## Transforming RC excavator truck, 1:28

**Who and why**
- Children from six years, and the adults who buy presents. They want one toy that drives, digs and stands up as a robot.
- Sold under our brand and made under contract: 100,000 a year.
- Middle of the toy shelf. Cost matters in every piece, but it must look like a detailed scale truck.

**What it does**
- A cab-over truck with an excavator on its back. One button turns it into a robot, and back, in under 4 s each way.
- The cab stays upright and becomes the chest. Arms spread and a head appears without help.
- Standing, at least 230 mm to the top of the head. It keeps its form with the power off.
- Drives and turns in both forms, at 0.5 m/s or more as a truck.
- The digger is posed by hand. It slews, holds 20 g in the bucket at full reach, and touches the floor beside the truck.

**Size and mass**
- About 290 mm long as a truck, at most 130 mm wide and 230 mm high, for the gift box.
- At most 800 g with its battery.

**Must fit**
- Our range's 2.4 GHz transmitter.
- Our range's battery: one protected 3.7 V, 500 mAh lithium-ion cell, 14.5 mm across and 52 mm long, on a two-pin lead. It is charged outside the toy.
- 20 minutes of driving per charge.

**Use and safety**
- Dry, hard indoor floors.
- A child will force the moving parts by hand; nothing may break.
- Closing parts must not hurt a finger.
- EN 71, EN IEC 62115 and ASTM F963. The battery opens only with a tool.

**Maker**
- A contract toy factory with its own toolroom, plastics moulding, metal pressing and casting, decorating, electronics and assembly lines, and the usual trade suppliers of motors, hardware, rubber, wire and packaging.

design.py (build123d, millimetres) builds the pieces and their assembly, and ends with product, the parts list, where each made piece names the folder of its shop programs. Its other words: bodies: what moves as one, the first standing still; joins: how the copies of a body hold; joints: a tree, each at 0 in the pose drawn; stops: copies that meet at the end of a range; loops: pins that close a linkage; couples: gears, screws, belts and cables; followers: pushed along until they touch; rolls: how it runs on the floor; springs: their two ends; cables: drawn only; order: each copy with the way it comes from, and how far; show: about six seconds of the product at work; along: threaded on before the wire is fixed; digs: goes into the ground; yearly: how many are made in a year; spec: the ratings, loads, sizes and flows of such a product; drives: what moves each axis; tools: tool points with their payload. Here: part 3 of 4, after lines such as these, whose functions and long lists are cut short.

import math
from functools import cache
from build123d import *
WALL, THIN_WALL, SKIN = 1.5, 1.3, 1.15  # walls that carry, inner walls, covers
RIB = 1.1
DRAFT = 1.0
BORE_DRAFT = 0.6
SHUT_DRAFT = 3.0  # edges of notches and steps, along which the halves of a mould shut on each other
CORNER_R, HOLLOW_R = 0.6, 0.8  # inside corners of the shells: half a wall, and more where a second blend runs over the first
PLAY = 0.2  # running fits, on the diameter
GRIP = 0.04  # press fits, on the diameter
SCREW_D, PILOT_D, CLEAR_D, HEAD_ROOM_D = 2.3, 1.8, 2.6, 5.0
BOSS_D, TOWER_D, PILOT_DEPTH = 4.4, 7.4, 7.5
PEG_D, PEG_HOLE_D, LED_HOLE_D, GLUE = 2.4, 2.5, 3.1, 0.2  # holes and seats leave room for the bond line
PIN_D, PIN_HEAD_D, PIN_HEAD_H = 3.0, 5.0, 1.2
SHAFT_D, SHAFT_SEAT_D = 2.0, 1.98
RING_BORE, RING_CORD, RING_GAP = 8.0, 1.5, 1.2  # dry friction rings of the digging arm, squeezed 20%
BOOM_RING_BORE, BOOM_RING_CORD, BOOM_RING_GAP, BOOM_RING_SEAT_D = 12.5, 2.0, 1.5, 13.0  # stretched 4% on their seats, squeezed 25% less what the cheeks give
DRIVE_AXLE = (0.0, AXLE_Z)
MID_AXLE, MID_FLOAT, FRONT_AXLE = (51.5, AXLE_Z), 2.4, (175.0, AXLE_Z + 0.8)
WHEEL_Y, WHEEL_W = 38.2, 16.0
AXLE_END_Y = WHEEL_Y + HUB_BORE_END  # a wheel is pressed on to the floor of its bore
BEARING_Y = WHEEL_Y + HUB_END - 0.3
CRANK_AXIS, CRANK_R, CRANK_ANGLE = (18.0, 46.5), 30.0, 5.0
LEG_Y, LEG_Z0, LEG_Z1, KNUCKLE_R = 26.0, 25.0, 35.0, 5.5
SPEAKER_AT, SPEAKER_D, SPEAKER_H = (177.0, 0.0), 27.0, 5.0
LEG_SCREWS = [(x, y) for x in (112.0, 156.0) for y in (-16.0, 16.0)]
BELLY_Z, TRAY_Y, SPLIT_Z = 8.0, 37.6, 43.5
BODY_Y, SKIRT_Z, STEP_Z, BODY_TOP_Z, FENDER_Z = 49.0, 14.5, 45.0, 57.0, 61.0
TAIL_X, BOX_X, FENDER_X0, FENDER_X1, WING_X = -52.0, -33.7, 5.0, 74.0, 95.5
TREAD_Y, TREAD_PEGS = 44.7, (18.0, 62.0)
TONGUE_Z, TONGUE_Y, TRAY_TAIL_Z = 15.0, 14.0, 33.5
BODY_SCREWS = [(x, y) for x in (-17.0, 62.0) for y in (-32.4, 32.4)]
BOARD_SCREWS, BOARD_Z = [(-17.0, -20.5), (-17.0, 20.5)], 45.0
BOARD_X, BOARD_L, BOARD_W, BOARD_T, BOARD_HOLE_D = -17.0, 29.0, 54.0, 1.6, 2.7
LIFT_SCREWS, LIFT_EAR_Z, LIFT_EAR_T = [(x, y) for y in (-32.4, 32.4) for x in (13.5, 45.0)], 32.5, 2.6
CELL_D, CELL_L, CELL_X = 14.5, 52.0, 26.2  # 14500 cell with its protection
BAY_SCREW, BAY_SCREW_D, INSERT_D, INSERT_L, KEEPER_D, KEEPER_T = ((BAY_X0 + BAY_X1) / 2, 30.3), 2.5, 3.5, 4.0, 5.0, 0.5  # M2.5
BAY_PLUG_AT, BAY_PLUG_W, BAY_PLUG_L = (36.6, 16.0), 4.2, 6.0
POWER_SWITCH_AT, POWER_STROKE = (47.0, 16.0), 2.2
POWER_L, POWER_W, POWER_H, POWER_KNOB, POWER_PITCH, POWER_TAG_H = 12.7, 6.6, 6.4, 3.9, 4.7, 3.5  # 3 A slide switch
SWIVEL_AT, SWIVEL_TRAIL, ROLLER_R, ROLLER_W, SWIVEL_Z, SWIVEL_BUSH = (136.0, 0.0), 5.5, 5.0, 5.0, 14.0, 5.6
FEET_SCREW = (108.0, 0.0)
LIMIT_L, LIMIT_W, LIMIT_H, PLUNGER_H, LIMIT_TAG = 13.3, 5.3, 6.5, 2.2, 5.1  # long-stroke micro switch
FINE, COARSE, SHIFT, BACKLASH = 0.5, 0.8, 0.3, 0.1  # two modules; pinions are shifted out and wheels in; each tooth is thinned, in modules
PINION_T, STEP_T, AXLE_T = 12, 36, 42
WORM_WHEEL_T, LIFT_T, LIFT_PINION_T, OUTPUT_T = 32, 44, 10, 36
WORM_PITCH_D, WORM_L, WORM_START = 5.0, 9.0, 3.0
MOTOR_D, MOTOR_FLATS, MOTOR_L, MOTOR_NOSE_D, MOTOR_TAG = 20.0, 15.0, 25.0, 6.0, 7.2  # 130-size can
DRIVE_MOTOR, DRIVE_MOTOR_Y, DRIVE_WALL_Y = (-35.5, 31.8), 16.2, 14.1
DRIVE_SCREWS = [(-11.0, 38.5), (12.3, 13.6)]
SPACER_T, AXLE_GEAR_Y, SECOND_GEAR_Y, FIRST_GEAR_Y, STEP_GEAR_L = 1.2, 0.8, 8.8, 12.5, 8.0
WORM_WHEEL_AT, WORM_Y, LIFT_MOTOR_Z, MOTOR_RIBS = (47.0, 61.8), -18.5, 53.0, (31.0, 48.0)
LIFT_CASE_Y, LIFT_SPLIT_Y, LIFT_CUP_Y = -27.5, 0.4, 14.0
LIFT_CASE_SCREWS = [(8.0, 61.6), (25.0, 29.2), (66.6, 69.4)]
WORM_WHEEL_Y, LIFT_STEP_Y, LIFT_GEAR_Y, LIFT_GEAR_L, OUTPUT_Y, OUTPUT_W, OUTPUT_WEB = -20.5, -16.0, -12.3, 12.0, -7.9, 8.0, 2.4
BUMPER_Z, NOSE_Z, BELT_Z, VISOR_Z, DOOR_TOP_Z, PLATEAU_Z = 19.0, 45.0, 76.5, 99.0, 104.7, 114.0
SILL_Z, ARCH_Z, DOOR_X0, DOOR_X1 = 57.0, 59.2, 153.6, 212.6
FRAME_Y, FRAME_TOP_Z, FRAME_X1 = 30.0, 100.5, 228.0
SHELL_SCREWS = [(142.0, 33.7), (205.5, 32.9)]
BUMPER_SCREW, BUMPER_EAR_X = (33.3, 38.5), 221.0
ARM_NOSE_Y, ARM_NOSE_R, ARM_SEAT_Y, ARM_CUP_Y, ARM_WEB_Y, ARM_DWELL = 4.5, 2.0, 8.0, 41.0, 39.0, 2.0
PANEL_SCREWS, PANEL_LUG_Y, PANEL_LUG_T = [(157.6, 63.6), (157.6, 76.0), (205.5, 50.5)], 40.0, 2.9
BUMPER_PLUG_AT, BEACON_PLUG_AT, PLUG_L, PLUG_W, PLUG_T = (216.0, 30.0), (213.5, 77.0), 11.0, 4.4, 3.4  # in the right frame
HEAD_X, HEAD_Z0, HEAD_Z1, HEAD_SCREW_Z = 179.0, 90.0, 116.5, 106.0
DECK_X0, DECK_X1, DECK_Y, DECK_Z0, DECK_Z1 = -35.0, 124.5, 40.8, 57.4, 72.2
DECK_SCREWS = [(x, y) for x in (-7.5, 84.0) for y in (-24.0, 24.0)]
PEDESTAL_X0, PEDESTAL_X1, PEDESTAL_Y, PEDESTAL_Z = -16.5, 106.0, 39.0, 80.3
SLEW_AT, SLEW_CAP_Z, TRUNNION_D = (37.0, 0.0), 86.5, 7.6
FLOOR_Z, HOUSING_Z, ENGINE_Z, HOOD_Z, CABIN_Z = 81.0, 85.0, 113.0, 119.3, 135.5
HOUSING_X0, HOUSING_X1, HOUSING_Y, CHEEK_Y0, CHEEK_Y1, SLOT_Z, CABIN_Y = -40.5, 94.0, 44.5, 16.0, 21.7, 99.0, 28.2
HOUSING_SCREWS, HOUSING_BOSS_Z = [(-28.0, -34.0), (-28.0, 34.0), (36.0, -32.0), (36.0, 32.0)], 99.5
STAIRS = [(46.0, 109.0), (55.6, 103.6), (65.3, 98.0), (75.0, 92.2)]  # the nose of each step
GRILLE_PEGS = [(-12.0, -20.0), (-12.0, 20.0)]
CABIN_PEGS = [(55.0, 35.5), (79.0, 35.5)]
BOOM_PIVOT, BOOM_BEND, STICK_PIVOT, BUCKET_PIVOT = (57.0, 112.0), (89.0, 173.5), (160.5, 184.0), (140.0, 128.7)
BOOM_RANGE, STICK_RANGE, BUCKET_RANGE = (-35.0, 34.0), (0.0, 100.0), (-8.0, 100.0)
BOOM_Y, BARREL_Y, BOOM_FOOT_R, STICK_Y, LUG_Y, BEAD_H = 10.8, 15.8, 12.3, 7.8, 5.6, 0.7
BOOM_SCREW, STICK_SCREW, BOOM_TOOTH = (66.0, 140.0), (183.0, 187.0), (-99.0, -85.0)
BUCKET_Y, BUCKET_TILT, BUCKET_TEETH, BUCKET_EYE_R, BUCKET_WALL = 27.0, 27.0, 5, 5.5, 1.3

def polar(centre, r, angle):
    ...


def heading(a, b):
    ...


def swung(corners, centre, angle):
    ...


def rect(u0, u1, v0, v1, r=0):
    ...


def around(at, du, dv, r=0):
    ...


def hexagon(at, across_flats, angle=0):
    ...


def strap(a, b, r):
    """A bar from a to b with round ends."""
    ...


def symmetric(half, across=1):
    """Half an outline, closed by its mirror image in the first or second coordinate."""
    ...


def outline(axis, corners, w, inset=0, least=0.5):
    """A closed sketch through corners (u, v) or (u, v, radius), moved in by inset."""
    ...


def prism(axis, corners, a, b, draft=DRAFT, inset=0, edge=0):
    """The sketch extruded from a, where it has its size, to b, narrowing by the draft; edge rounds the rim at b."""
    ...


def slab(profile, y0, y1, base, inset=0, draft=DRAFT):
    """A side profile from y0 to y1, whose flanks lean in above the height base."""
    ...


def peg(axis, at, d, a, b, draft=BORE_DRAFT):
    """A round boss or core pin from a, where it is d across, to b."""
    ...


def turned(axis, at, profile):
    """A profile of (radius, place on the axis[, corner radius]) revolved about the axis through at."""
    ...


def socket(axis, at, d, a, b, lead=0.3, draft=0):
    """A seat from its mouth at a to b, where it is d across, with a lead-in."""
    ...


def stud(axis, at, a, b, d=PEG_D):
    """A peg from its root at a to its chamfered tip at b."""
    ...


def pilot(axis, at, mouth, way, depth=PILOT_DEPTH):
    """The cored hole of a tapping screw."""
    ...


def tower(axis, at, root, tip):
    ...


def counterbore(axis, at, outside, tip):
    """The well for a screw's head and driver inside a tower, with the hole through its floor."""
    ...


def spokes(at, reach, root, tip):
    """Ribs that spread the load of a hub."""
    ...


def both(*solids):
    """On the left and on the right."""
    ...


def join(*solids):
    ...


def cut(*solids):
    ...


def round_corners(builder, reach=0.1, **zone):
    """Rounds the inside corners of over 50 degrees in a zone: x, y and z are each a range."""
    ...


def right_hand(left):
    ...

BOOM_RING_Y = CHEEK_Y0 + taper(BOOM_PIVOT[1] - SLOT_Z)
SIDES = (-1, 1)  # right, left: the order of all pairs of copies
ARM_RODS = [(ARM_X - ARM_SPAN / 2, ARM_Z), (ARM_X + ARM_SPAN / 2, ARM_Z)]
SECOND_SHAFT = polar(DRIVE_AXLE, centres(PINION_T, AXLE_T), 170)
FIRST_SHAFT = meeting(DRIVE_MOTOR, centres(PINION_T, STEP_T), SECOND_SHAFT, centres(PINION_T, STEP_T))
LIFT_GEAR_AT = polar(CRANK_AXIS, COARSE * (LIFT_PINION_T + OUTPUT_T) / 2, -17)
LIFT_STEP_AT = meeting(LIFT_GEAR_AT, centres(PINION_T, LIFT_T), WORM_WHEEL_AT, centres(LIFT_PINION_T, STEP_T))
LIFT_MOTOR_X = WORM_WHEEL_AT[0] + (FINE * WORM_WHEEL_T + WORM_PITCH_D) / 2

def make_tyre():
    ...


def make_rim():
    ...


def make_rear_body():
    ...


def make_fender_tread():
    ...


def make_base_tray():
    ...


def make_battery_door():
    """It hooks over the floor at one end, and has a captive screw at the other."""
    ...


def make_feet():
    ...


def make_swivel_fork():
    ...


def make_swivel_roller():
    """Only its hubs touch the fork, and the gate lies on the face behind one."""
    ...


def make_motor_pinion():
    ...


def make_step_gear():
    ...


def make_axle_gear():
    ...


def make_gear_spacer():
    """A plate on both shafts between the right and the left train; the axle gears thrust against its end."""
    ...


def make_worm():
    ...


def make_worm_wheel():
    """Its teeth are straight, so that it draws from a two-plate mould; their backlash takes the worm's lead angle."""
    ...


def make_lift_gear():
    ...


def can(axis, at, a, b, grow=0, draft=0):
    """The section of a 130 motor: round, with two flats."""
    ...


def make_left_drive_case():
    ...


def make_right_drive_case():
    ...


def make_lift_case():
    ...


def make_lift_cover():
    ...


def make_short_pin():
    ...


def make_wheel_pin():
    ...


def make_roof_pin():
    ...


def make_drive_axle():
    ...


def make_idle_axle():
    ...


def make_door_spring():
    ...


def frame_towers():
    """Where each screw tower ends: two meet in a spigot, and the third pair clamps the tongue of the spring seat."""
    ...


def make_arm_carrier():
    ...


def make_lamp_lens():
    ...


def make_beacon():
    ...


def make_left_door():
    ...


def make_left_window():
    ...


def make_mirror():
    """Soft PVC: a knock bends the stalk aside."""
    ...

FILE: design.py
def make_left_side_panel():
    face, top = 47.0, SILL_Z - 0.4
    edge = [(81, top, 2), (DOOR_X0 + 0.2, top), (DOOR_X0 + 0.4, ARCH_Z - 0.1), (182.9, ARCH_Z - 0.1, 24), (196.4, NOSE_Z + 0.9, 3), (DOOR_X1 - 0.1, NOSE_Z - 0.1), (DOOR_X1 - 0.1, 11.6, 1),
            (140, 11.6), (139, 14), (96.6, 14, 1), (96.6, 36), (88, 37.5, 3), (81, 41.5, 2)]
    arch = [(145.5, 0), (148, 47.6, 17), (197.5, 48.6, 25), (199.2, 0)]
    flare = [(154.6, 40), (154.6, ARCH_Z - 0.6, 3), (182.5, ARCH_Z - 0.6, 25), (203, 37, 22), (203.6, 12.2), (186, 12.2)]
    tank = [(face - 0.5, 23.5), (51.6, 23.8, 2), (51.6, 49.2, 4.5), (face - 0.5, 49.5)]
    drawn = lambda x0, x1, draft=DRAFT: prism("y", rect(x0, x1, 10, 55), face - 0.4, 55, draft)
    with BuildPart() as panel:
        add(prism("y", edge, PANEL_LUG_Y - WALL, face, BORE_DRAFT))
        join(prism("y", flare, face - 0.5, 51.8, 22, edge=2.2), prism("x", tank, 97, 141, 0) & drawn(98.5, 139.5), prism("y", rect(97.5, 139, 17.8, 24.2), face - 0.5, 50.5, 2),
             peg("x", (50.5, 20.6), 5.2, 97, 141, 0) & drawn(97.6, 138.9, 2), prism("y", rect(83, 96, 41, 53.5, 1.5), face - 0.5, face + 1.2, 15))
        # straps round the tank, ribs and studs along the frame rail
        join(*[prism("x", tank, 97, 141, 0, -0.6) & drawn(x, x + 3.4) for x in (108.6, 127.6)],
             *[peg("y", (x + 1.7, 25), 3, 51, 53, 8) for x in (108.6, 127.6)], *[prism("y", rect(84.5, 94.5, z, z + 1.6, 0.7), face + 1, face + 2, 8) for z in (43.2, 47, 50.6)],
             *[prism("y", rect(x, x + 5.6, 51, 54.4, 0.7), face - 0.5, face + 0.8, 10) for x in (101, 109.5, 118, 126.5, 135, 143.5)],
             *[peg("y", polar((173, 22), 29.6, a), 1.6, 50.5, 52.3, 10) for a in (50, 72, 94, 114)], prism("y", rect(209.6, 212.2, 19.5, 26.5, 0.8), face - 0.5, face + 1.4, 8))
        # the rail's top lip, the filler cap, the lip of the wheel arch, the ledges of the step and the rib at the front edge
        join(prism("y", rect(83, 152, top - 1.4, top - 0.1), face - 0.5, face + 0.9, 8), peg("y", (135.5, 45.4), 5, 50, 52.2, 8), prism("y", around((135.5, 45.4), 3.6, 1.1), 52, 52.8, 8),
             prism("y", arch, 50.6, 52.4, 8, -1.3) & prism("y", rect(156, 200, 29, 55), 50, 53, 0),
             *[prism("y", rect(203, 210.9, z, z + 1.2), face - 0.5, face + 0.9, 8) for z in (12.2, 24.6, 27.8)], prism("y", rect(210.9, 212.3, 11.9, NOSE_Z - 0.4), face - 0.5, face + 0.9, 8))
        cut(prism("y", edge, PANEL_LUG_Y - WALL, face - SKIN, BORE_DRAFT, SKIN), prism("y", flare, face - 2, 51.8 - THIN_WALL, 22, 0.9), prism("y", rect(100, 138, 25.3, 47.3, 2), face - 2, 50, 15, edge=CORNER_R),
            prism("y", rect(99, 137.5, 19.2, 22), face - 2, 51, 3, edge=CORNER_R), prism("z", [(70, 30), (70, 42.3), (126, 42.3), (146, 30)], 0, 70, 0),
            *[prism("y", dent, 51.7, 51.05, 35) for dent in ([(100.5, 41), (107.5, 41), (101, 30.5)], [(107.6, 38), (107.6, 29), (102.2, 29)], [(113.5, 29), (118.5, 41), (126, 41), (126, 38), (120.5, 38), (118, 29)],
                                                             [(132.4, 41), (138.3, 41), (132.6, 31)], [(138.4, 37), (138.4, 29), (133.8, 29)])],
            prism("y", rect(204.4, 209.2, 14.2, 23.8, 0.8), face + 0.1, face - 0.2, 20))
        round_corners(panel, y=51.8 - THIN_WALL, x=(DOOR_X0, DOOR_X1))
        # the wheel well, with the bearing of the front wheel and a braced post and a lug for the door's screws
        well = prism("y", arch, 51.8, BEARING_Y - WALL, DRAFT, -SKIN) & prism("y", edge, face, 30, BORE_DRAFT, 0.2).fuse(prism("y", flare, face - 0.5, 51.8, 22, 0.8))
        (x0, z0), (_, z1), (x, z) = PANEL_SCREWS
        post = [(x0 - 2.8, z0 - 5.6), (x0 + 13, z0 - 5.6), (x0 + 4.6, z0 - 2), (x0 + 4.6, z1 + 3.2), (x0 - 2.8, z1 + 3.2, 2.8)]
        lug = [(x - 3.2, z - 5.6), (x + 6, z - 5.6), (x + 3.2, z + 3.2, 3), (x - 3.2, z + 3.2, 3)]
        gusset = [(32, 48), (51, 48), (51, 55), (46.5, 58.2), (39, 58.2), (39, z1 + 3), (36, z1 + 3), (32, z0)]
        flange = [(128, 54.7), (155.5, 54.7), (x0 + 3.5, 56), (x0 + 3.5, 58.6), (DOOR_X0 + 0.8, 58.6), (DOOR_X0 + 0.6, top - 0.2), (128, top - 0.2)]
        flange_plan = [(129, face - 0.3), (129, 42.4), (145, 36.9), (149.5, 32.4), (162, 32.4), (162, face - 0.3)]
        join(well, peg("y", FRONT_AXLE, 6.4, BEARING_Y - 1, 32.2), *[prism("y", tab, PANEL_LUG_Y, PANEL_LUG_Y - PANEL_LUG_T) for tab in (post, lug)],
             prism("y", rect(x0 + 2.7, x0 + 4.5, 40, 90), 51.5, 31, BORE_DRAFT) & prism("x", gusset, x0, x0 + 6, 0),
             prism("y", flange, 51.5, 31, BORE_DRAFT) & (prism("z", flange_plan, 50, 60, 0) + prism("y", flare, face - 0.5, 50.6, 22, 0.7)))
        round_corners(panel, y=face - SKIN, x=(0, x0))
        round_corners(panel, y=BEARING_Y - WALL)
        cut(prism("y", arch, 53, BEARING_Y, edge=CORNER_R), peg("y", FRONT_AXLE, PIN_D + PLAY, 30, 40, 0), *[peg("y", at, CLEAR_D, 36, 42, 0) for at in PANEL_SCREWS])
    return panel.part


def make_right_door():
    return right_hand(make_left_door())


def make_right_window():
    return right_hand(make_left_window())


def make_right_side_panel():
    return right_hand(make_left_side_panel())


# ================================================================ deck and excavator
def deck_notches(reach):
    """The rear one clears the base as the deck rises, and the cab's horns pass through the two in front"""
    y = DECK_Y - SKIN - 0.1
    return [prism("z", rect(DECK_X0 - reach, DECK_X0 + 4, -y, y), DECK_Z0, 69, SHUT_DRAFT),
            *both(prism("z", rect(DECK_X1 - 4, DECK_X1 + reach, FRAME_Y - 5.9, FRAME_Y + 1.4), DECK_Z0, 69.5, SHUT_DRAFT))]


def make_deck():
    plan = rect(DECK_X0, DECK_X1, -DECK_Y, DECK_Y, 0.8)
    with BuildPart() as deck:
        add(prism("z", plan, DECK_Z0, DECK_Z1, edge=0.5))
        add(both(prism("z", rect(WING_X - 12, DECK_X1 - 1, DECK_Y - SKIN, DECK_Y), DECK_Z0, SILL_Z - 4)))  # behind the tails of the side panels, so that they cannot get under the skirt
        cut(prism("z", plan, DECK_Z0, DECK_Z1 - WALL, inset=SKIN), *deck_notches(2), *[peg("z", at, CLEAR_D, DECK_Z1, DECK_Z0, 0) for at in DECK_SCREWS],
            prism("z", symmetric([(-13, 19, 2), (-2, 19, 2), (-2, 35.5, 3), (78.5, 35.5, 3), (78.5, 19, 2), (102, 19, 2)]), DECK_Z1 + 1, DECK_Z1 - 2, 0))  # open under the pedestal
        round_corners(deck, z=DECK_Z1 - WALL)
    return deck.part


def make_pedestal():
    side = [(PEDESTAL_X0 - 0.3, 65), (PEDESTAL_X0 + 0.2, PEDESTAL_Z, 3.5), (97.5, PEDESTAL_Z, 1.5), (PEDESTAL_X1 + 7, 65)]
    plan = rect(PEDESTAL_X0 - 2, PEDESTAL_X1 + 9, -PEDESTAL_Y, PEDESTAL_Y)
    corners = prism("z", rect(PEDESTAL_X0 - 0.1, PEDESTAL_X1, -PEDESTAL_Y - 1, PEDESTAL_Y + 1, 5), DECK_Z1, 90)
    with BuildPart() as pedestal:
        add(prism("y", side, -45, 45, 0) & prism("z", plan, DECK_Z1, 90, 3) & corners)
        panels = [(-6, 17.2), (18.8, 42.9), (44.5, 67.8), (69.4, 97)]
        cut(prism("y", side, -45, 45, 0, SKIN) & prism("z", rect(PEDESTAL_X0, PEDESTAL_X1 + 1, -PEDESTAL_Y, PEDESTAL_Y, 5), DECK_Z1, 90, 3, WALL + 0.3),
            *both(*[prism("z", rect(a, b, PEDESTAL_Y - 0.85, 45), DECK_Z1 + 1.3, 82, -3) for a, b in panels]))
        # slewing track and post, wells for the deck's screws, and the ribs between them
        join(turned("z", SLEW_AT, [(28.5, PEDESTAL_Z - 0.5), (30.5, PEDESTAL_Z - 0.5), (30.2, FLOOR_Z), (28.8, FLOOR_Z)]), stud("z", SLEW_AT, PEDESTAL_Z - 0.5, SLEW_CAP_Z, TRUNNION_D),
             *[tower("z", at, PEDESTAL_Z - 0.5, DECK_Z1) for at in DECK_SCREWS], peg("z", SLEW_AT, 5, PEDESTAL_Z - 1, DECK_Z1 + 0.5), *spokes(SLEW_AT, 28, PEDESTAL_Z - 1, DECK_Z1 + 1),
             *both(prism("z", rect(DECK_SCREWS[0][0], DECK_SCREWS[3][0], DECK_SCREWS[3][1] - 0.7, DECK_SCREWS[3][1] + 0.7), PEDESTAL_Z - 1, DECK_Z1 + 0.6, BORE_DRAFT)),
             *[prism("z", rect(x - 0.7, x + 0.7, -y, y), PEDESTAL_Z - 1, DECK_Z1 + 0.6, BORE_DRAFT) for x, y in DECK_SCREWS[1::2]],
             *[prism("z", rect(PEDESTAL_X0, end, y - half, y + half), PEDESTAL_Z - 1, DECK_Z1 + 0.8, BORE_DRAFT) & prism("y", side, -45, 45, 0, 0.6)
               for y, half, end in ((0, 0.95, PEDESTAL_X1 - 1), (-10, 0.7, DECK_SCREWS[0][0]), (10, 0.7, DECK_SCREWS[0][0]))])
        round_corners(pedestal, z=PEDESTAL_Z - SKIN)
        cut(pilot("z", SLEW_AT, SLEW_CAP_Z, -1, 9), *both(prism("z", rect(SLEW_AT[0] - 0.9, SLEW_AT[0] + 0.9, 2.3, 5), SLEW_CAP_Z, SLEW_CAP_Z - 1.3)),
            *[counterbore("z", at, PEDESTAL_Z, DECK_Z1) for at in DECK_SCREWS])
    return pedestal.part


def housing_plan():
    return symmetric([(HOUSING_X0, HOUSING_Y, 9), (HOUSING_X1, HOUSING_Y, 6)])


def make_housing_floor():
    hub = FLOOR_Z + 13
    cone = turned("z", SLEW_AT, [(0, FLOOR_Z), (40, FLOOR_Z), (40, SLEW_CAP_Z), (7, hub - 0.3), (0, hub - 0.3)])
    with BuildPart() as floor:
        join(prism("z", housing_plan(), HOUSING_Z, HOUSING_Z - 1.2, DRAFT, -1.3), prism("z", housing_plan(), HOUSING_Z - 1.2, FLOOR_Z, 40, -1),
             prism("z", housing_plan(), HOUSING_Z, HOUSING_Z + 1.3, DRAFT, SKIN + PLAY) - prism("z", rect(40, 100, -50, 50), 80, 90, 0))
        cut(prism("z", housing_plan(), HOUSING_Z + 2, FLOOR_Z + SKIN, DRAFT, SKIN + PLAY + RIB))
        # slewing hub, screw towers and the ribs between them
        join(peg("z", SLEW_AT, 16, FLOOR_Z + 1, hub), *[rib & cone for rib in spokes(SLEW_AT, 38, FLOOR_Z + 1, hub)],
             *[Location(at, 90) * tower("z", (0, 0), FLOOR_Z + 1, HOUSING_BOSS_Z) for at in HOUSING_SCREWS],
             *both(prism("z", rect(HOUSING_SCREWS[0][0], 60, 32.3, 33.6), FLOOR_Z + 1, SLEW_CAP_Z + 1, BORE_DRAFT)))
        round_corners(floor, z=FLOOR_Z + SKIN)
        cut(peg("z", SLEW_AT, 12.8, hub, SLEW_CAP_Z - RING_GAP), socket("z", SLEW_AT, TRUNNION_D + PLAY, FLOOR_Z, SLEW_CAP_Z), *[counterbore("z", at, FLOOR_Z, HOUSING_BOSS_Z) for at in HOUSING_SCREWS])
    return floor.part


def make_slew_cap():
    with BuildPart() as cap:
        add(turned("z", (0, 0), [(CLEAR_D / 2, 0), (5.8, 0), (5.7, WALL, 0.6), (CLEAR_D / 2, WALL)]))
        join(*both(prism("z", rect(-0.8, 0.8, 2.4, 3.6), 0, -1.1)))  # keys it to the post, so that slewing doesn't undo the screw
    return cap.part


def cabin_outline():
    return [(44.5, HOUSING_Z - 5), (46, CABIN_Z, 4), (90.2, CABIN_Z, 3.5), (93.4, 124, 12), (93.9, HOUSING_Z - 5)]


def cabin_window():
    return [(52, 108, 2), (52, 130, 2), (86.5, 130, 2), (88.5, 122, 2), (88.5, 108, 2)]


def cabin_front_window():
    return rect(CABIN_Y + 2.6, HOUSING_Y - 4.9, 119, 132.2, CORNER_R)

def housing_skin(inset=0):
    """Engine house, stairs, boom cheeks and cabin; with an inset, the room under them."""
    low, i = HOUSING_Z - 5, inset
    body = [(HOUSING_X0 - 3, low), (HOUSING_X0 - 3, ENGINE_Z + 3), (23, ENGINE_Z + 3), (24.5, 110.5), (49, 110.5, 6), (85, 89, 6), (HOUSING_X1 + 3, 88.7), (HOUSING_X1 + 3, low)]
    cheek = [(6.8, low), (7.4, 117.3, 3), (22, 125.8, 22), (59.5, 126, 5), (69, 112.4, 3), (69.3, 104.8), (92.6, 94.5, 5), (93.4, low)]
    flight = [corner for (u, top), (_, foot) in zip(STAIRS, STAIRS[1:] + [(0, 88)]) for corner in ((u, top), (u + 0.3, foot, CORNER_R))]
    stairs = [(8.7, 125), (9, STAIRS[0][1], CORNER_R), *flight, (105, 88), (105, 125)]
    x, z = BOOM_PIVOT
    r = BOOM_FOOT_R + 0.5
    slot = [(10, 135), (10.5, 104), (x - r + 2.6, 104), (x - 6.2, z - r, 9), (x + 6.2, z - r, 9), (x + r - 3.2, 103), (x + r, 102.4, 2), (92, 88), (105, 88), (105, 135)]
    with BuildPart() as skin:
        add(prism("z", housing_plan(), HOUSING_Z - 2 * i, ENGINE_Z - i, 1.5, i, edge=4.5 - i) & prism("y", body, -50, 50, 0, i))
        cut(slab(stairs, 2.1 - HOUSING_Y, -CHEEK_Y1 + 1, 88, -i, -DRAFT))
        above = prism("z", rect(-50, 100, -50, 50), HOUSING_Z - 2 * i, 140, 0)
        join(slab(cheek, -CHEEK_Y1 - 0.3, CHEEK_Y1 + 0.3, HOUSING_Z, i, BORE_DRAFT) & above, prism("z", rect(-32, 8.5, -27.5, 27.5, 2), ENGINE_Z - 1 - 2 * i, HOOD_Z - i, 14, i * 0.7),
             prism("z", rect(0, 14, 0.6 - CHEEK_Y1, CABIN_Y - 1.8), 105, HOOD_Z - i, DRAFT, i),
             slab(cheek[:5] + [(69.6, low)], 0, CABIN_Y + 1.5, HOUSING_Z, i) & above, prism("z", rect(46.3, 67.5, 18, 36), HOUSING_Z - 2 * i, 118 - i, DRAFT, i),
             slab(cabin_outline(), CABIN_Y - 0.3, HOUSING_Y - 0.9, HOUSING_Z, i) & prism("z", housing_plan(), HOUSING_Z - 2 * i, 140, DRAFT, i + 0.15))
        cut(slab(slot, -CHEEK_Y0, CHEEK_Y0, SLOT_Z, -i, -BORE_DRAFT))
    return skin.part


def boom_stop(a0, a1, r):
    """The sector that the tooth under the boom's foot fills or sweeps."""
    steps = [a0 + (a1 - a0) * k / 3 for k in range(4)] if a1 - a0 > 30 else [a0, a1]
    return [polar(BOOM_PIVOT, BOOM_FOOT_R - 1, a0), *(polar(BOOM_PIVOT, r, a) for a in steps), polar(BOOM_PIVOT, BOOM_FOOT_R - 1, a1)]


def make_housing():
    y = HOUSING_Y
    treads = [(12.3 + 4.4 * k, 109) for k in range(8)] + [(x + u, z) for x, z in ((51, 103.6), (60.6, 98), (70.3, 92.2)) for u in (-2.2, 2.2)]
    with BuildPart() as housing:
        add(housing_skin())
        # blends at the foot of the hood, of the stairs' walls, of the cheeks and of the cabin
        round_corners(housing, z=ENGINE_Z)
        round_corners(housing, 0.3, x=(8.8, HOUSING_X1), y=-CHEEK_Y1 - 0.1)
        for wall in (2 - y, -CHEEK_Y0, CHEEK_Y0, CABIN_Y):
            round_corners(housing, 0.5, y=wall)
        # service doors with their grips, the counterweight's seam, riveted lids, and the tread of walkway and stairs
        door = [(y - 1.2, HOUSING_Z), (y + 1, HOUSING_Z), (y + 0.6, 105.6, 1.8), (y - 1.4, 106.4)]
        join(*both(*[prism("x", door, a, b, 0) & prism("z", rect(a, b, 40, 50), HOUSING_Z, 110) for a, b in ((-27.5, 23.6), (25, 49))]),
             *both(prism("z", rect(-22, 5, 28.5, 39), ENGINE_Z - 0.5, ENGINE_Z + 0.5, 30)),
             *both(*[peg("z", (x, v), 1.4, ENGINE_Z, ENGINE_Z + 0.9, 15) for x in (-8.5, 3) for v in (30.3, 37.2)]),
             *[prism("z", swung(around((x, v), 2.4, 2.4), (x, v), 45), z - 0.2, z + 0.35, 20) for x, z in treads for v in (-38.6, -34.2, -29.8, -25.4)])
        cut(housing_skin(SKIN), *both(*[prism("z", rect(x - 3, x + 3, y - 0.35, y + 3), 108, 103.3) for x in (-14, 11, 37)]),
            *both(*[prism("z", rect(x - 1, x + 1, 25.3, 30), HOOD_Z + 1, HOOD_Z - 2) for x in (-25, -2)]))
        # blends inside the cabin, along the stairs, in the cheeks, under the hood and under each step
        round_corners(housing, 0.6, x=(46, HOUSING_X1), y=CABIN_Y + SKIN)
        for wall in (SKIN - CHEEK_Y1 - 0.1, 1.5 - y, CABIN_Y - 0.2, y - 1.5 - SKIN):
            round_corners(housing, 0.6, x=(0, HOUSING_X1 - 1.3), y=wall)
        for side in (1, -1):
            round_corners(housing, 0.6, x=(0, 70), y=side * (CHEEK_Y0 + SKIN), z=(SLOT_Z, CABIN_Z))
        round_corners(housing, z=HOOD_Z - SKIN)
        for u, z in STAIRS:
            round_corners(housing, 0.4, x=u - SKIN, z=z - SKIN)
        join(*both(prism("x", [(y - 1, HOUSING_Z), (y + 0.45, HOUSING_Z), (y - 0.25, ENGINE_Z + 0.4, 4.6), (28, ENGINE_Z + 0.4), (28, ENGINE_Z - 1), (y - 1.6, ENGINE_Z - 1, 3.4)], -31, -29, 0)
                   & prism("z", rect(-30.9, -29.1, 20, 50), HOUSING_Z, 115, BORE_DRAFT)))
        join(*[prism("z", rect(BOOM_PIVOT[0] - 3, BOOM_PIVOT[0] + 2.8, *span), 125, BOOM_PIVOT[1] - 3, BORE_DRAFT) for span in ((CHEEK_Y0 + 0.7, CHEEK_Y0 + 4.7), (-CHEEK_Y0 - 3, -CHEEK_Y0 - 0.7))])  # these hold the boom's pin
        # The cheeks are bevelled inside, which leads the boom's rings in.
        crown = [(30, 100), (30, 125.9), (59.5, 126, 5), (69, 112.4, 4), (69.3, 100)]
        cut(*both(prism("z", rect(44, 72, CHEEK_Y0 - 0.1, CHEEK_Y0 + 0.9), 128, 113) - prism("y", crown, CHEEK_Y0 + 0.95, CHEEK_Y0 - 0.15, 66, -0.1)))
        # windows of the operator's cabin, then the boom's pivot and stop, the way to the slewing screw, bosses
        cut(prism("y", cabin_window(), HOUSING_Y + 2, HOUSING_Y - 5, 0), prism("x", cabin_front_window(), HOUSING_X1 - 5, HOUSING_X1 + 2, 0),
            prism("y", boom_stop(BOOM_TOOTH[0] + BOOM_RANGE[0], BOOM_TOOTH[1] + BOOM_RANGE[1], 17.5), -5.5, 5.5, 0), peg("z", SLEW_AT, 12.6, 106, 100),
            peg("y", BOOM_PIVOT, PIN_D - GRIP, -19.6, 26, 0),
            *[peg("z", at, PEG_HOLE_D, HOOD_Z + 1, HOOD_Z - 3, 0) for at in GRILLE_PEGS], *[peg("z", at, PEG_HOLE_D, CABIN_Z + 1, CABIN_Z - 3, 0) for at in CABIN_PEGS])
        for u, v in HOUSING_SCREWS:
            root = 112 if u < 0 else 108 if v < 0 else 109.5
            join(peg("z", (u, v), BOSS_D + 0.2, root, HOUSING_BOSS_Z))
            round_corners(housing, 2.5, x=u, y=v, z=(HOUSING_BOSS_Z, root))
        cut(*[pilot("z", at, HOUSING_BOSS_Z, 1) for at in HOUSING_SCREWS])
    return housing.part


def make_engine_grille():
    z = HOOD_Z
    with BuildPart() as grille:
        add(prism("z", rect(-28.5, 6.2, -23.5, 23.5, 1), z, z + 1.6, 10))
        slots = [rect(-14, -1, y, y + 2.4, 1) for y in (-19.5, -14, -8.5, 6, 11.5, 17)] + [rect(-25.5, -18, y, y + 2.4, 1) for y in (6, 11.5, 17)]
        cut(*[prism("z", slot, z + 1.7, z + 0.9, 10) for slot in slots], prism("z", rect(-29, 7, 0.2, 1.4), z + 1.7, z + 1, 10), prism("z", rect(1, 3.4, 5, 21, 1), z + 1.7, z + 0.9, 10))
        join(*[prism("z", rect(x, x + 0.9, slot[0][1] - 0.2, slot[2][1] + 0.2), z + 0.8, z + 1.4, 10) for slot in slots for x in range(round(slot[0][0]) + 2, round(slot[1][0]) - 1, 2)])
        # exhaust stub and its pipe
        stub = (-22.5, -14.5)
        join(peg("z", stub, 8.4, z + 1, z + 7.4, 4) & prism("y", [(-30, z), (-30, z + 3), (-25, z + 6.8, 3), (-15, z + 7.6), (-15, z)], -25, 0, 0),
             prism("z", rect(-22, -17.5, -12, -1.5, 1.5), z + 1, z + 3, 15, edge=0.8), *[stud("z", at, z, z - 2.8) for at in GRILLE_PEGS])
        cut(peg("z", stub, 5.2, z, z + 4.2, 10))
    return grille.part


def make_cabin_roof():
    z = CABIN_Z
    with BuildPart() as roof:
        add(prism("z", rect(49.5, 87.4, CABIN_Y + 0.8, HOUSING_Y - 2, 3), z, z + 1.4, 15))
        join(*[prism("z", rect(53, 84, y, y + 2, 0.9), z + 1.2, z + 2, 10) for y in (31, 34.7, 38.4)], *[stud("z", at, z, z - 2.8) for at in CABIN_PEGS])
    return roof.part


def ram(a, b, share):
    """Half a dummy hydraulic cylinder from a to b: barrel, ringed glands at both its ends, rod and eye."""
    length = math.dist(a, b)
    gland = share * length
    rings = lambda s: [p for k in range(3) for p in ((3.1, s + 2.9 * k), (4, s + 2.9 * k + 0.3, 0.6), (4, s + 2.9 * k + 2, 0.6), (3.1, s + 2.9 * k + 2.3))]
    eye = [(2.1, length - 1), (3.3, length - 0.8), (3.3, length + 6, 0.6), (0, length + 6)]
    profile = [(0, -4), (3.3, -4, 0.6), (3.3, 1.6), (3.1, 1.8), *rings(2.6), *rings(gland - 8.1), (2.1, gland + 0.3), *eye]
    half = Solid.revolve(Face(outline("y", profile, 0)), 180, Axis.Z)
    return Pos(a[0], 0, a[1]) * Rot(0, 90 - heading(a, b), 0) * half


def clevis(at, foot):
    """A lug on the arm with the head of its dummy pin."""
    return [prism("y", foot, 0, LUG_Y), peg("y", at, 4.6, LUG_Y - 0.2, LUG_Y + 1.4, 5)]


def clevis_core(foot, arm, wall=THIN_WALL):
    return prism("y", foot, 0, LUG_Y - WALL, DRAFT, wall) - prism("y", arm, 0, LUG_Y, -BORE_DRAFT, 0.1)


def ram_web(corners):
    """The fin that joins a dummy cylinder to its arm."""
    return prism("y", corners, 0, 1, 0)


def arm_half(edge, y):
    """A pan with a raised bead round its face."""
    return prism("y", edge, 0, y + BEAD_H, edge=0.5) - prism("y", edge, y + BEAD_H, y, 20, 1.6)


def stick_outline():
    return [(154.4, 177.5), (151.8, 190.4, 6.2), (167.4, 190.6), (175, 193.3), (176.3, 195.7), (190.4, 195.4, 1), (194.3, 189.8, 1), (157.2, 144.9), (156.7, 138.5), (150.7, 132.1), (141.6, 119.6, 5.7), (131.6, 123.6, 5.7)]


@cache
def boom_half():
    x = STICK_PIVOT[0]
    edge = [(47, 119), (74.7, 191.5, 46), (x + 7.4, 191.4, 7.2), (x + 7.4, 178.1, 5.5), (93.2, 161.5, 45), (66.2, 118.5)]
    foot = swung([(BOOM_PIVOT[0] + u, BOOM_PIVOT[1] + v, r) for u, v, r in ((-BOOM_FOOT_R, -BOOM_FOOT_R, 12.2), (BOOM_FOOT_R, -BOOM_FOOT_R, 12.2), (BOOM_FOOT_R, 13, 5), (-BOOM_FOOT_R, 13, 0))], BOOM_PIVOT, -22)
    shoulder = swung(rect(BOOM_PIVOT[0] - 30, BOOM_PIVOT[0] + 30, BOOM_PIVOT[1] - 30, BOOM_PIVOT[1] + 24.4), BOOM_PIVOT, -22)
    lugs = [[(75.5, 179), (77.4, 194.8, 3.2), (84, 194.8, 3.2), (89, 187)], [(135, 190.5), (136.6, 201.6, 3.2), (143.4, 201.6, 3.2), (145.5, 190.5)]]
    with BuildPart() as boom:
        join(arm_half(edge, BOOM_Y), prism("y", foot, 0, BARREL_Y) & prism("y", shoulder, 0, 20, 42), prism("y", rect(150, 166, 178.6, 189.6, 1), BOOM_Y - 0.5, BOOM_Y + 0.6, 20) & prism("y", edge, 0, 20, 0, 0.9),
             prism("y", hexagon(BOOM_BEND, 10.6, 5), BOOM_Y - 0.5, 14.2, 3), prism("y", hexagon(STICK_PIVOT, 9.4, 5), BOOM_Y, 14.2, 3),
             prism("y", boom_stop(*BOOM_TOOTH, 15), 0, 5))
        join(*clevis((80.5, 191), lugs[0]), *clevis((140, 197.8), lugs[1]), ram((82.5, 192.4), (137.2, 198.3), 0.76), ram_web([(81, 180), (82.5, 192.4), (137.2, 198.3), (137.2, 188)]))
        cut(*[clevis_core(lug, edge) for lug in lugs], prism("y", rect(142.6, 147, 191.8, 194.8), 0, 2))  # the fork shows under the cylinder's eye
        cut(prism("y", edge, 0, BOOM_Y - WALL, inset=WALL, edge=CORNER_R), prism("y", foot, 0, BOOM_RING_Y - BOOM_RING_GAP - RIB, inset=WALL, edge=CORNER_R) & prism("y", shoulder, 0, 20, 42, 2))
        # the mouth for the stick: its edges stop the stick at both ends
        cut(*[prism("y", swung(stick_outline(), STICK_PIVOT, a), 0, BOOM_Y - WALL, 0) for a in STICK_RANGE], prism("y", [(156, 172), (172, 172), (172, 195), (156, 195)], 0, BOOM_Y - WALL, 0))
        join(peg("y", BOOM_PIVOT, 7.6, BARREL_Y - 1, 0), prism("y", swung(around(BOOM_PIVOT, 2 * BOOM_FOOT_R - 2, RIB), BOOM_PIVOT, -22), BARREL_Y - 1.5, 2, BORE_DRAFT),
             prism("y", strap(BOOM_PIVOT, polar(BOOM_PIVOT, BOOM_FOOT_R - 1.4, sum(BOOM_TOOTH) / 2), 0.9), BARREL_Y - 1.5, 0.3, BORE_DRAFT),
             prism("y", strap((59.6, 111), (67.4, 123), 0.75), BARREL_Y - 1.5, 0.3, BORE_DRAFT) & prism("y", shoulder, 0, 20, 42, 1),
             prism("y", rect(148.2, 149.7, 174.7, 190.6), BOOM_Y - 1, 0.3, BORE_DRAFT))  # the hub with its ribs, and a wall behind the stick's stops
        cut(peg("y", BOOM_PIVOT, PIN_D + PLAY + 0.3, 0, BARREL_Y),
            turned("y", BOOM_PIVOT, rect(BOOM_RING_SEAT_D / 2, BOOM_RING_SEAT_D / 2 + BOOM_RING_CORD + 0.6, BOOM_RING_Y - BOOM_RING_GAP, 17, CORNER_R)))
    return boom.part


def make_left_boom():
    with BuildPart() as boom:
        add(boom_half())
        # screw wells
        join(tower("y", BOOM_SCREW, BOOM_Y - 1, 0), tower("y", BOOM_BEND, BOOM_Y - 1, 0), peg("y", STICK_PIVOT, TRUNNION_D, BOOM_Y - 1, -2))
        cut(counterbore("y", BOOM_SCREW, BOOM_Y, 0), counterbore("y", BOOM_BEND, 14.2, 0), counterbore("y", STICK_PIVOT, 14.2, -2))
    return boom.part


def make_right_boom():
    with BuildPart() as boom:
        add(boom_half().mirror(Plane.XZ))
        join(peg("y", BOOM_SCREW, BOSS_D + 0.2, 1 - BOOM_Y, 0), peg("y", BOOM_BEND, BOSS_D + 0.2, 1 - BOOM_Y, 0), peg("y", STICK_PIVOT, TRUNNION_D, 1 - BOOM_Y, -2))
        cut(pilot("y", BOOM_SCREW, 0, -1, 9), pilot("y", BOOM_BEND, 0, -1, 9), pilot("y", STICK_PIVOT, -2, -1, 10.8), peg("y", BOOM_BEND, 6, -14.2, -11.2, 5))
    return boom.part


def bucket_lug():
    """The neck of the eye, in the bucket's own frame, where Z points out of its mouth."""
    r = BUCKET_EYE_R
    return [(-8.8, 1.5 - r), (-3, 1.5 - r), (-1.2, r - 1), (-2.1, r + 2.2), (-8.8, r + 2.2)]


@cache
def stick_half():
    edge = stick_outline()
    inner = STICK_Y - WALL
    lugs = [[(184.5, 194.5), (189.5, 202.4, 3.4), (195.3, 200.2, 4), (201.8, 187.2, 3.4), (196, 182.6), (189, 184.6)], [(156, 145), (163.6, 136.6, 3), (159.4, 130, 3), (150.5, 133.4)]]
    with BuildPart() as stick:
        join(arm_half(edge, STICK_Y), peg("y", STICK_PIVOT, 11.4, STICK_Y - 0.5, BOOM_Y - WALL - RING_GAP))
        join(*clevis((191.6, 198), lugs[0]), peg("y", (197, 188.2), 4.6, LUG_Y - 0.2, LUG_Y + 1.4, 5),
             *clevis((159, 135.4), lugs[1]), ram((197.6, 185.4), (160.4, 137), 0.68),
             ram_web([(191, 188), (197.6, 185.4), (160.4, 137), (155.5, 140), (155.5, 145)]))
        fork = [(192, 205), (192, 199.6, 1), (197.4, 189.8, 1), (204, 193), (198, 205)]
        cut(prism("y", edge, 0, inner, inset=WALL), prism("y", fork, 0, LUG_Y - 2.4), clevis_core(lugs[1], edge), clevis_core(lugs[0], edge) - prism("y", fork, 0, LUG_Y, -DRAFT, -1.2))
        round_corners(stick, y=inner)
        # the mouth for the bucket's lug: its edges stop the bucket at both ends
        lug = [(BUCKET_PIVOT[0] + u, BUCKET_PIVOT[1] + v) for u, v in bucket_lug()]
        cut(peg("y", BUCKET_PIVOT, 2 * BUCKET_EYE_R + 0.6, 0, inner, 0),
            *[prism("y", swung(lug, BUCKET_PIVOT, BUCKET_TILT + a), 0, inner, 0) for a in range(round(BUCKET_RANGE[0]), round(BUCKET_RANGE[1]) + 1, 12)])
        add(peg("y", STICK_PIVOT, 10.4, inner + 0.5, 0))
        cut(peg("y", STICK_PIVOT, TRUNNION_D + PLAY + 0.2, 0, 9))  # it bears near the roots of the boom's trunnion
    return stick.part


def make_left_stick():
    with BuildPart() as stick:
        add(stick_half())
        # screw wells
        join(tower("y", STICK_SCREW, STICK_Y - 1, 0), peg("y", BUCKET_PIVOT, TRUNNION_D, STICK_Y - 1, 0))
        cut(counterbore("y", STICK_SCREW, STICK_Y, 0), counterbore("y", BUCKET_PIVOT, STICK_Y, 0))
    return stick.part


def make_right_stick():
    with BuildPart() as stick:
        add(stick_half().mirror(Plane.XZ))
        join(peg("y", STICK_SCREW, BOSS_D + 0.2, 1 - STICK_Y, 0), peg("y", BUCKET_PIVOT, TRUNNION_D, 1 - STICK_Y, 0))
        cut(pilot("y", STICK_SCREW, 0, -1, 6.5), pilot("y", BUCKET_PIVOT, 0, -1, 6.5))
    return stick.part


def bucket_frame(corners):
    """From the truck's side view into the bucket's own frame."""
    return [(u - BUCKET_PIVOT[0], v - BUCKET_PIVOT[1], *r) for u, v, *r in swung(corners, BUCKET_PIVOT, -BUCKET_TILT)]


def bucket_skin(inset=0):
    """The scoop, drawn on beyond its mouth; with an inset, the room in it."""
    side = bucket_frame([(110, 173), (134.3, 122.1, 3), (123.5, 96.5, 9), (113.1, 94.5, 9), (90, 123), (67, 164.4)])
    left, right = both(prism("y", side, 0, BUCKET_Y + 1, BORE_DRAFT, inset))
    return (left + right) & prism("z", rect(-70, 10, -BUCKET_Y - 0.4, BUCKET_Y + 0.4), 70, -40, DRAFT, inset)


def bucket_mouth():
    return bucket_frame([(50, 137), (84.6, 134.7), (101, 130.9, 60), (135, 133.9), (135, 190), (50, 190)])


def make_bucket():
    y = BUCKET_Y
    pitch = (2 * y - 6.6) / (BUCKET_TEETH - 1)
    with BuildPart() as bucket:
        add(bucket_skin())
        # wear bars across the bottom, wear plates on the sides
        bars = [(109.2, 99.3), (106, 103.3), (102.8, 107.2), (99.6, 111.2), (96.4, 115.1), (93.2, 119.1), (113.3, 96.2), (117.7, 95.7), (121.9, 97.6)]
        plates = [[(85.6, 134.4), (101, 130.9), (128.1, 132.9), (132.9, 122.4), (92.1, 121.6)], [(85.6, 134.4), (89.2, 133.6), (92.6, 125.8), (90, 124.4)]]
        join(*both(*[peg("y", bucket_frame([at])[0], 2, 0, y - 1.6) for at in bars], prism("y", bucket_frame(plates[0]), y - 1.5, y + 1, 10) & Pos(0, 0.5, 0) * bucket_skin(), prism("y", bucket_frame(plates[1]), y - 1, y + 0.7, 10),
                   peg("y", bucket_frame([(106, 130.1)])[0], 5.4, y - 1, y + 0.7, 10)))
        teeth = [prism("z", around((-48.4, pitch * (k - (BUCKET_TEETH - 1) / 2)), 8.4, 7.2), 28.6, 37, 8) for k in range(BUCKET_TEETH)]
        room = bucket_skin(BUCKET_WALL)
        cut(prism("y", bucket_mouth(), -30, 30, 0) - teeth, room.fillet(CORNER_R, [edge for edge in room.edges() if abs(edge.center().Y) > y - 4]))
        eye_y = STICK_Y - WALL - RING_GAP
        join(*both(peg("y", (0, 0), 2 * BUCKET_EYE_R, 0, eye_y), prism("y", bucket_lug(), 0, 1.8, BORE_DRAFT),
                   *[prism("y", rect(-8.7, -3.9, z - 0.8, z + 0.8), 0, eye_y - 0.3, BORE_DRAFT) for z in (-3, 3)]))
        cut(*both(peg("y", (0, 0), TRUNNION_D + PLAY + 0.1, eye_y, 0)))
    return bucket.part


# ================================================================ bought parts
def tapping_screw(length):
    r, head = SCREW_D / 2, 2.2
    with BuildPart() as screw:
        add(turned("z", (0, 0), [(0, 1.9), (1.45, 1.9), (head, 1.1), (head, 0), (r, 0), (r, 1.84 - length), (0.25, -length), (0, -length)]))
        cut(*[prism("z", around((0, 0), *size), 1.9, 0.9, 8) for size in ((2.4, 0.6), (0.6, 2.4))])
    return screw.part


def make_bay_screw():
    r = BAY_SCREW_D / 2
    with BuildPart() as screw:
        add(turned("z", (0, 0), [(0, 2.1), (1.45, 2.1), (2.5, 0.9), (2.5, 0), (r, 0), (r, -7.7), (r - 0.3, -8), (0, -8)]))
        cut(*[prism("z", around((0, 0), *size), 2.1, 0.9, 8) for size in ((2.6, 0.6), (0.6, 2.6))])
    return screw.part


def make_bay_insert():
    with BuildPart() as insert:
        add(turned("z", (0, 0), rect(BAY_SCREW_D / 2, INSERT_D / 2, -INSERT_L, 0)))
    return insert.part


def make_screw_keeper():
    with BuildPart() as washer:
        add(turned("z", (0, 0), rect(BAY_SCREW_D / 2, KEEPER_D / 2, 0, KEEPER_T)))
    return washer.part


def dowel(length):
    with BuildPart() as pin:
        Cylinder(SHAFT_D / 2, length, align=(Align.CENTER, Align.CENTER, Align.MIN))
        chamfer(pin.edges().filter_by(GeomType.CIRCLE), 0.2)
    return pin.part


def o_ring(bore, cord):
    with BuildPart() as ring:
        Torus((bore + cord) / 2, cord / 2)
    return ring.part


def make_motor():
    """130-size can: the shaft comes out of the face at Z = 0, the two tags stand on the back."""
    with BuildPart() as motor:
        join(can("z", (0, 0), 0, -MOTOR_L), peg("z", (0, 0), MOTOR_NOSE_D, 0, 1.6, 0), peg("z", (0, 0), 10, -MOTOR_L, -MOTOR_L - 2, 0),
             *[prism("z", around((u, 0), 0.5, 2), -MOTOR_L, -MOTOR_L - 1.8, 0) for u in (-MOTOR_TAG, MOTOR_TAG)])
        cut(peg("z", (0, 0), SHAFT_D + 0.06, 1.6, -MOTOR_L - 0.1, 0))
    return motor.part


def make_motor_shaft():
    with BuildPart() as shaft:
        add(stud("z", (0, 0), -MOTOR_L, 9.5, SHAFT_D))
    return shaft.part


def make_cell():
    with BuildPart() as cell:
        Cylinder(CELL_D / 2, CELL_L)
        fillet(cell.edges().filter_by(GeomType.CIRCLE), 0.8)
    return cell.part


def make_cell_plug():
    """A mated two-pin plug and socket of 2.5 mm pitch."""
    with BuildPart() as plug:
        join(prism("z", around((0, 0), BAY_PLUG_W, BAY_PLUG_L), 0, 2.6, 0), prism("z", around((0, 0), 5, 7.4), 0, -7, 0))
    return plug.part


def make_lamp_plug():
    """A mated two-pin plug and socket of 1.25 mm pitch, along X."""
    with BuildPart() as plug:
        join(prism("z", rect(-PLUG_L / 2, 2.5, -PLUG_W / 2, PLUG_W / 2), 0, PLUG_T, 0), prism("z", rect(2.5, PLUG_L / 2, 0.3 - PLUG_W / 2, PLUG_W / 2 - 0.3), 0.3, PLUG_T - 0.5, 0))
    return plug.part


def make_power_switch():
    with BuildPart() as switch:
        join(prism("z", around((0, 0), POWER_W, POWER_L), 0, POWER_H, 0), *[prism("z", around((0, k * POWER_PITCH), 1.2, 0.8), POWER_H, POWER_H + POWER_TAG_H, 0) for k in (-1, 0, 1)])
        cut(prism("z", around((0, 0), POWER_KNOB + 0.1, POWER_KNOB + POWER_STROKE), 0, 2, 0), prism("z", around((0, 0), POWER_KNOB + 1.1, POWER_KNOB + 1 + POWER_STROKE), 1, 2.1, 0))
    return switch.part


def make_power_knob():
    with BuildPart() as knob:
        join(prism("z", around((0, 0), POWER_KNOB, POWER_KNOB), 1.05, -3, 0), prism("z", around((0, 0), POWER_KNOB + 1, POWER_KNOB + 1), 1.05, 2.05, 0))
    return knob.part


def make_limit_switch():
    with BuildPart() as switch:
        join(prism("z", around((0, 0), LIMIT_W, LIMIT_L), 0, LIMIT_H, 0), *[prism("z", around((0, v), 0.9, 0.5), 0, -2, 0) for v in (-LIMIT_TAG, LIMIT_TAG)])
        cut(peg("z", (0, 0), 2.1, LIMIT_H, 2, 0), peg("z", (0, 0), 3.1, 3 - PLUNGER_H, 5, 0))
    return switch.part


def make_limit_plunger():
    with BuildPart() as plunger:
        join(stud("z", (0, 0), 4, LIMIT_H + PLUNGER_H, 2), peg("z", (0, 0), 3, 3, 5, 0))
    return plunger.part


def make_speaker():
    with BuildPart() as speaker:
        add(turned("z", (0, 0), [(0, 0.8), (11.5, 0.8), (12, 0), (SPEAKER_D / 2, 0), (SPEAKER_D / 2, 2.4), (7, 3), (7, SPEAKER_H), (0, SPEAKER_H)]))
        join(*[prism("z", around((u, -10), 2, 2), 2, 3.2, 0) for u in (-2, 2)])
    return speaker.part


def make_led():
    with BuildPart() as led:
        join(turned("z", (0, 0), [(0, 0), (1.9, 0), (1.9, 1), (1.5, 1), (1.5, 5.16, 1.45), (0, 5.16)]), *[prism("z", around((u, 0), 0.5, 0.5), 0, -4, 0) for u in (-1.25, 1.25)])
    return led.part


# ================================================================ places
def on_y(at, y, way=1, phase=0):
    """A round piece with its Z along +Y (way 1) or -Y, and its X turned up from the truck's by phase."""
    return Pos(at[0], y, at[1]) * Rot(-90 * way, 0, 0) * Rot(0, 0, -way * phase)


def on_z(at, z, way=1):
    return Pos(*at, z) * Rot(0 if way > 0 else 180, 0, 0)


def on_x(at, x, way=1):
    return Pos(x, *at) * Rot(0, 90 * way, 0)


def meshed(at, teeth, mate_at, mate_teeth, mate_phase):
    """The phase at which a gear's gap faces its mate's tooth."""
    line = heading(mate_at, at)
    return line + 180 + 180 / teeth - (mate_phase - line) * mate_teeth / teeth


SECOND_PHASE = meshed(SECOND_SHAFT, PINION_T, DRIVE_AXLE, AXLE_T, 0)
FIRST_PHASE = meshed(FIRST_SHAFT, PINION_T, SECOND_SHAFT, STEP_T, SECOND_PHASE)
PINION_PHASE = meshed(DRIVE_MOTOR, PINION_T, FIRST_SHAFT, STEP_T, FIRST_PHASE)
LIFT_GEAR_PHASE = meshed(LIFT_GEAR_AT, LIFT_PINION_T, CRANK_AXIS, OUTPUT_T, CRANK_ANGLE)
LIFT_STEP_PHASE = meshed(LIFT_STEP_AT, PINION_T, LIFT_GEAR_AT, LIFT_T, LIFT_GEAR_PHASE)
WORM_WHEEL_PHASE = meshed(WORM_WHEEL_AT, LIFT_PINION_T, LIFT_STEP_AT, STEP_T, LIFT_STEP_PHASE)
WORM_Z = LIFT_MOTOR_Z + WORM_START
WORM_PHASE = 180 - WORM_WHEEL_PHASE * WORM_WHEEL_T - 360 * (WORM_WHEEL_AT[1] - WORM_Z) / (math.pi * FINE)
BOOM_PIN_Y = CHEEK_Y0 + 4.6

# Screws by length: the place under each head, and the way that it faces.
SHORT_SCREWS = {
    "arm": [on_y(at, s * (ARM_WEB_Y - WALL), -s) for s in SIDES for at in ARM_RODS],
    "stick": [on_y(at, WALL) for at in (STICK_SCREW, BUCKET_PIVOT)],
    "feet": [on_z(FEET_SCREW, TONGUE_Z + WALL)],
}
SCREWS = {
    "drive case": [on_y(at, WALL) for at in DRIVE_SCREWS],
    "lift case": [on_y(at, LIFT_SPLIT_Y + THIN_WALL) for at in LIFT_CASE_SCREWS],
    "lift ear": [on_z(at, LIFT_EAR_Z + LIFT_EAR_T) for at in LIFT_SCREWS],
    "body": [on_z(at, SPLIT_Z - WALL, -1) for at in BODY_SCREWS],
    "leg": [on_z(at, LEG_Z1) for at in LEG_SCREWS],
    "panel": [on_y(at, s * (PANEL_LUG_Y - PANEL_LUG_T), -s) for s in SIDES for at in PANEL_SCREWS],
    "head": [on_x((0, HEAD_SCREW_Z), HEAD_X - WALL, -1)],
    "frame": [on_y(at, tip + WALL) for at, tip in frame_towers()],
    "shell": [on_z((x, s * y), FRAME_TOP_Z - WALL, -1) for x, y in SHELL_SCREWS for s in SIDES],
    "bumper": [on_x((s * BUMPER_SCREW[0], BUMPER_SCREW[1]), BUMPER_EAR_X - WALL, -1) for s in SIDES],
    "housing": [on_z(at, HOUSING_BOSS_Z - WALL, -1) for at in HOUSING_SCREWS],
    "slew": [on_z(SLEW_AT, SLEW_CAP_Z + WALL)],
    "boom": [on_y(BOOM_SCREW, WALL), on_y(BOOM_BEND, WALL), on_y(STICK_PIVOT, WALL - 2)],
}
LONG_SCREWS = {
    "board": [on_z(at, BOARD_Z + BOARD_T) for at in BOARD_SCREWS],
    "deck": [on_z(at, DECK_Z1 + WALL) for at in DECK_SCREWS],
}


def screws(group):
    """The names of the copies of one group of screws."""
    for piece, table in (("Short screw", SHORT_SCREWS), ("Screw", SCREWS), ("Long screw", LONG_SCREWS)):
        groups = [name for name, places in table.items() for _ in places]
        if group in groups:
            return [f"{piece}-{k + 1}" for k, name in enumerate(groups) if name == group]


if __name__ == "__main__":
    datum = Location()
    wheels = [on_y(at, s * WHEEL_Y, s) for at in (DRIVE_AXLE, MID_AXLE, FRONT_AXLE) for s in SIDES]
    motors = [*[on_y(DRIVE_MOTOR, s * DRIVE_MOTOR_Y, -s) for s in SIDES], Pos(LIFT_MOTOR_X, WORM_Y, LIFT_MOTOR_Z)]
    ring_ys = [(STICK_PIVOT, BOOM_Y - WALL), (BUCKET_PIVOT, STICK_Y - WALL)]
    tyre, rim, tread, motor, motor_shaft = make_tyre(), make_rim(), make_fender_tread(), make_motor(), make_motor_shaft()
    pinion, step_gear, axle_gear, drive_axle = make_motor_pinion(), make_step_gear(), make_axle_gear(), make_drive_axle()
    short_pin, wheel_pin, roof_pin = make_short_pin(), make_wheel_pin(), make_roof_pin()
    carrier, door_spring, mirror_arm, lens, beacon = make_arm_carrier(), make_door_spring(), make_mirror(), make_lamp_lens(), make_beacon()
    limit_switch, plunger, led, ring, boom_ring = make_limit_switch(), make_limit_plunger(), make_led(), o_ring(RING_BORE, RING_CORD), o_ring(BOOM_RING_BORE, BOOM_RING_CORD)
    drive_shaft, lift_shaft, lamp_plug = dowel(30), dowel(20), make_lamp_plug()
    short_screw, screw, long_screw = tapping_screw(7), tapping_screw(8), tapping_screw(10)

    assembly = Compound(children=[
        datum * make_base_tray(),  # Base tray-1
        datum * make_rear_body(),  # Rear body-1
        *[Pos(sum(TREAD_PEGS) / 2, s * TREAD_Y, FENDER_Z - 0.3) * tread for s in SIDES],  # Fender tread
        datum * make_battery_door(),  # Battery door-1
        on_z(BAY_SCREW, BELLY_Z, -1) * make_bay_screw(),  # Bay screw-1
        on_z(BAY_SCREW, BELLY_Z + WALL) * make_screw_keeper(),  # Screw keeper-1
        on_z(BAY_SCREW, BELLY_Z + WALL + KEEPER_T + 0.1, -1) * make_bay_insert(),  # Bay insert-1
        datum * make_feet(),  # Feet-1
        Pos(SWIVEL_AT) * make_swivel_fork(),  # Swivel fork-1
        on_y((SWIVEL_AT[0] - SWIVEL_TRAIL, ROLLER_R), 0) * make_swivel_roller(),  # Swivel roller-1
        on_y((SWIVEL_AT[0] - SWIVEL_TRAIL, ROLLER_R), -5) * dowel(10),  # Roller pin-1
        *[place * tyre for place in wheels],  # Tyre
        *[place * rim for place in wheels],  # Rim
        *[on_y(DRIVE_AXLE, s, s) * drive_axle for s in SIDES],  # Drive axle
        on_y(MID_AXLE, -AXLE_END_Y) * make_idle_axle(),  # Idle axle-1
        *[on_y(FRONT_AXLE, s * 32.1, -s) * wheel_pin for s in SIDES],  # Wheel pin
        datum * make_right_drive_case(),  # Right drive case-1
        datum * make_left_drive_case(),  # Left drive case-1
        *[place * motor for place in motors],  # Motor
        *[place * motor_shaft for place in motors],  # Motor shaft
        *[on_y(DRIVE_MOTOR, s * 8.6, s, PINION_PHASE) * pinion for s in SIDES],  # Motor pinion

        *[on_y(FIRST_SHAFT, s * FIRST_GEAR_Y, -s, FIRST_PHASE) * step_gear for s in SIDES],  # Step gear
        *[on_y(SECOND_SHAFT, s * SECOND_GEAR_Y, -s, SECOND_PHASE) * step_gear for s in SIDES],  # Step gear
        *[on_y(DRIVE_AXLE, s * AXLE_GEAR_Y, s) * axle_gear for s in SIDES],  # Axle gear
        datum * make_gear_spacer(),  # Gear spacer-1
        *[on_y(at, -15) * drive_shaft for at in (FIRST_SHAFT, SECOND_SHAFT)],  # Drive shaft
        datum * make_lift_case(),  # Lift case-1
        datum * make_lift_cover(),  # Lift cover-1
        Pos(LIFT_MOTOR_X, WORM_Y, WORM_Z) * Rot(0, 0, WORM_PHASE) * make_worm(),  # Worm-1
        on_y(WORM_WHEEL_AT, WORM_WHEEL_Y, 1, WORM_WHEEL_PHASE) * make_worm_wheel(),  # Worm wheel-1
        on_y(LIFT_STEP_AT, LIFT_STEP_Y, 1, LIFT_STEP_PHASE) * step_gear,  # Step gear-5
        on_y(LIFT_GEAR_AT, LIFT_GEAR_Y, 1, LIFT_GEAR_PHASE) * make_lift_gear(),  # Lift gear-1
        *[on_y(at, y) * lift_shaft for at, y in ((WORM_WHEEL_AT, -25), (LIFT_STEP_AT, -20), (LIFT_GEAR_AT, -17))],  # Lift shaft
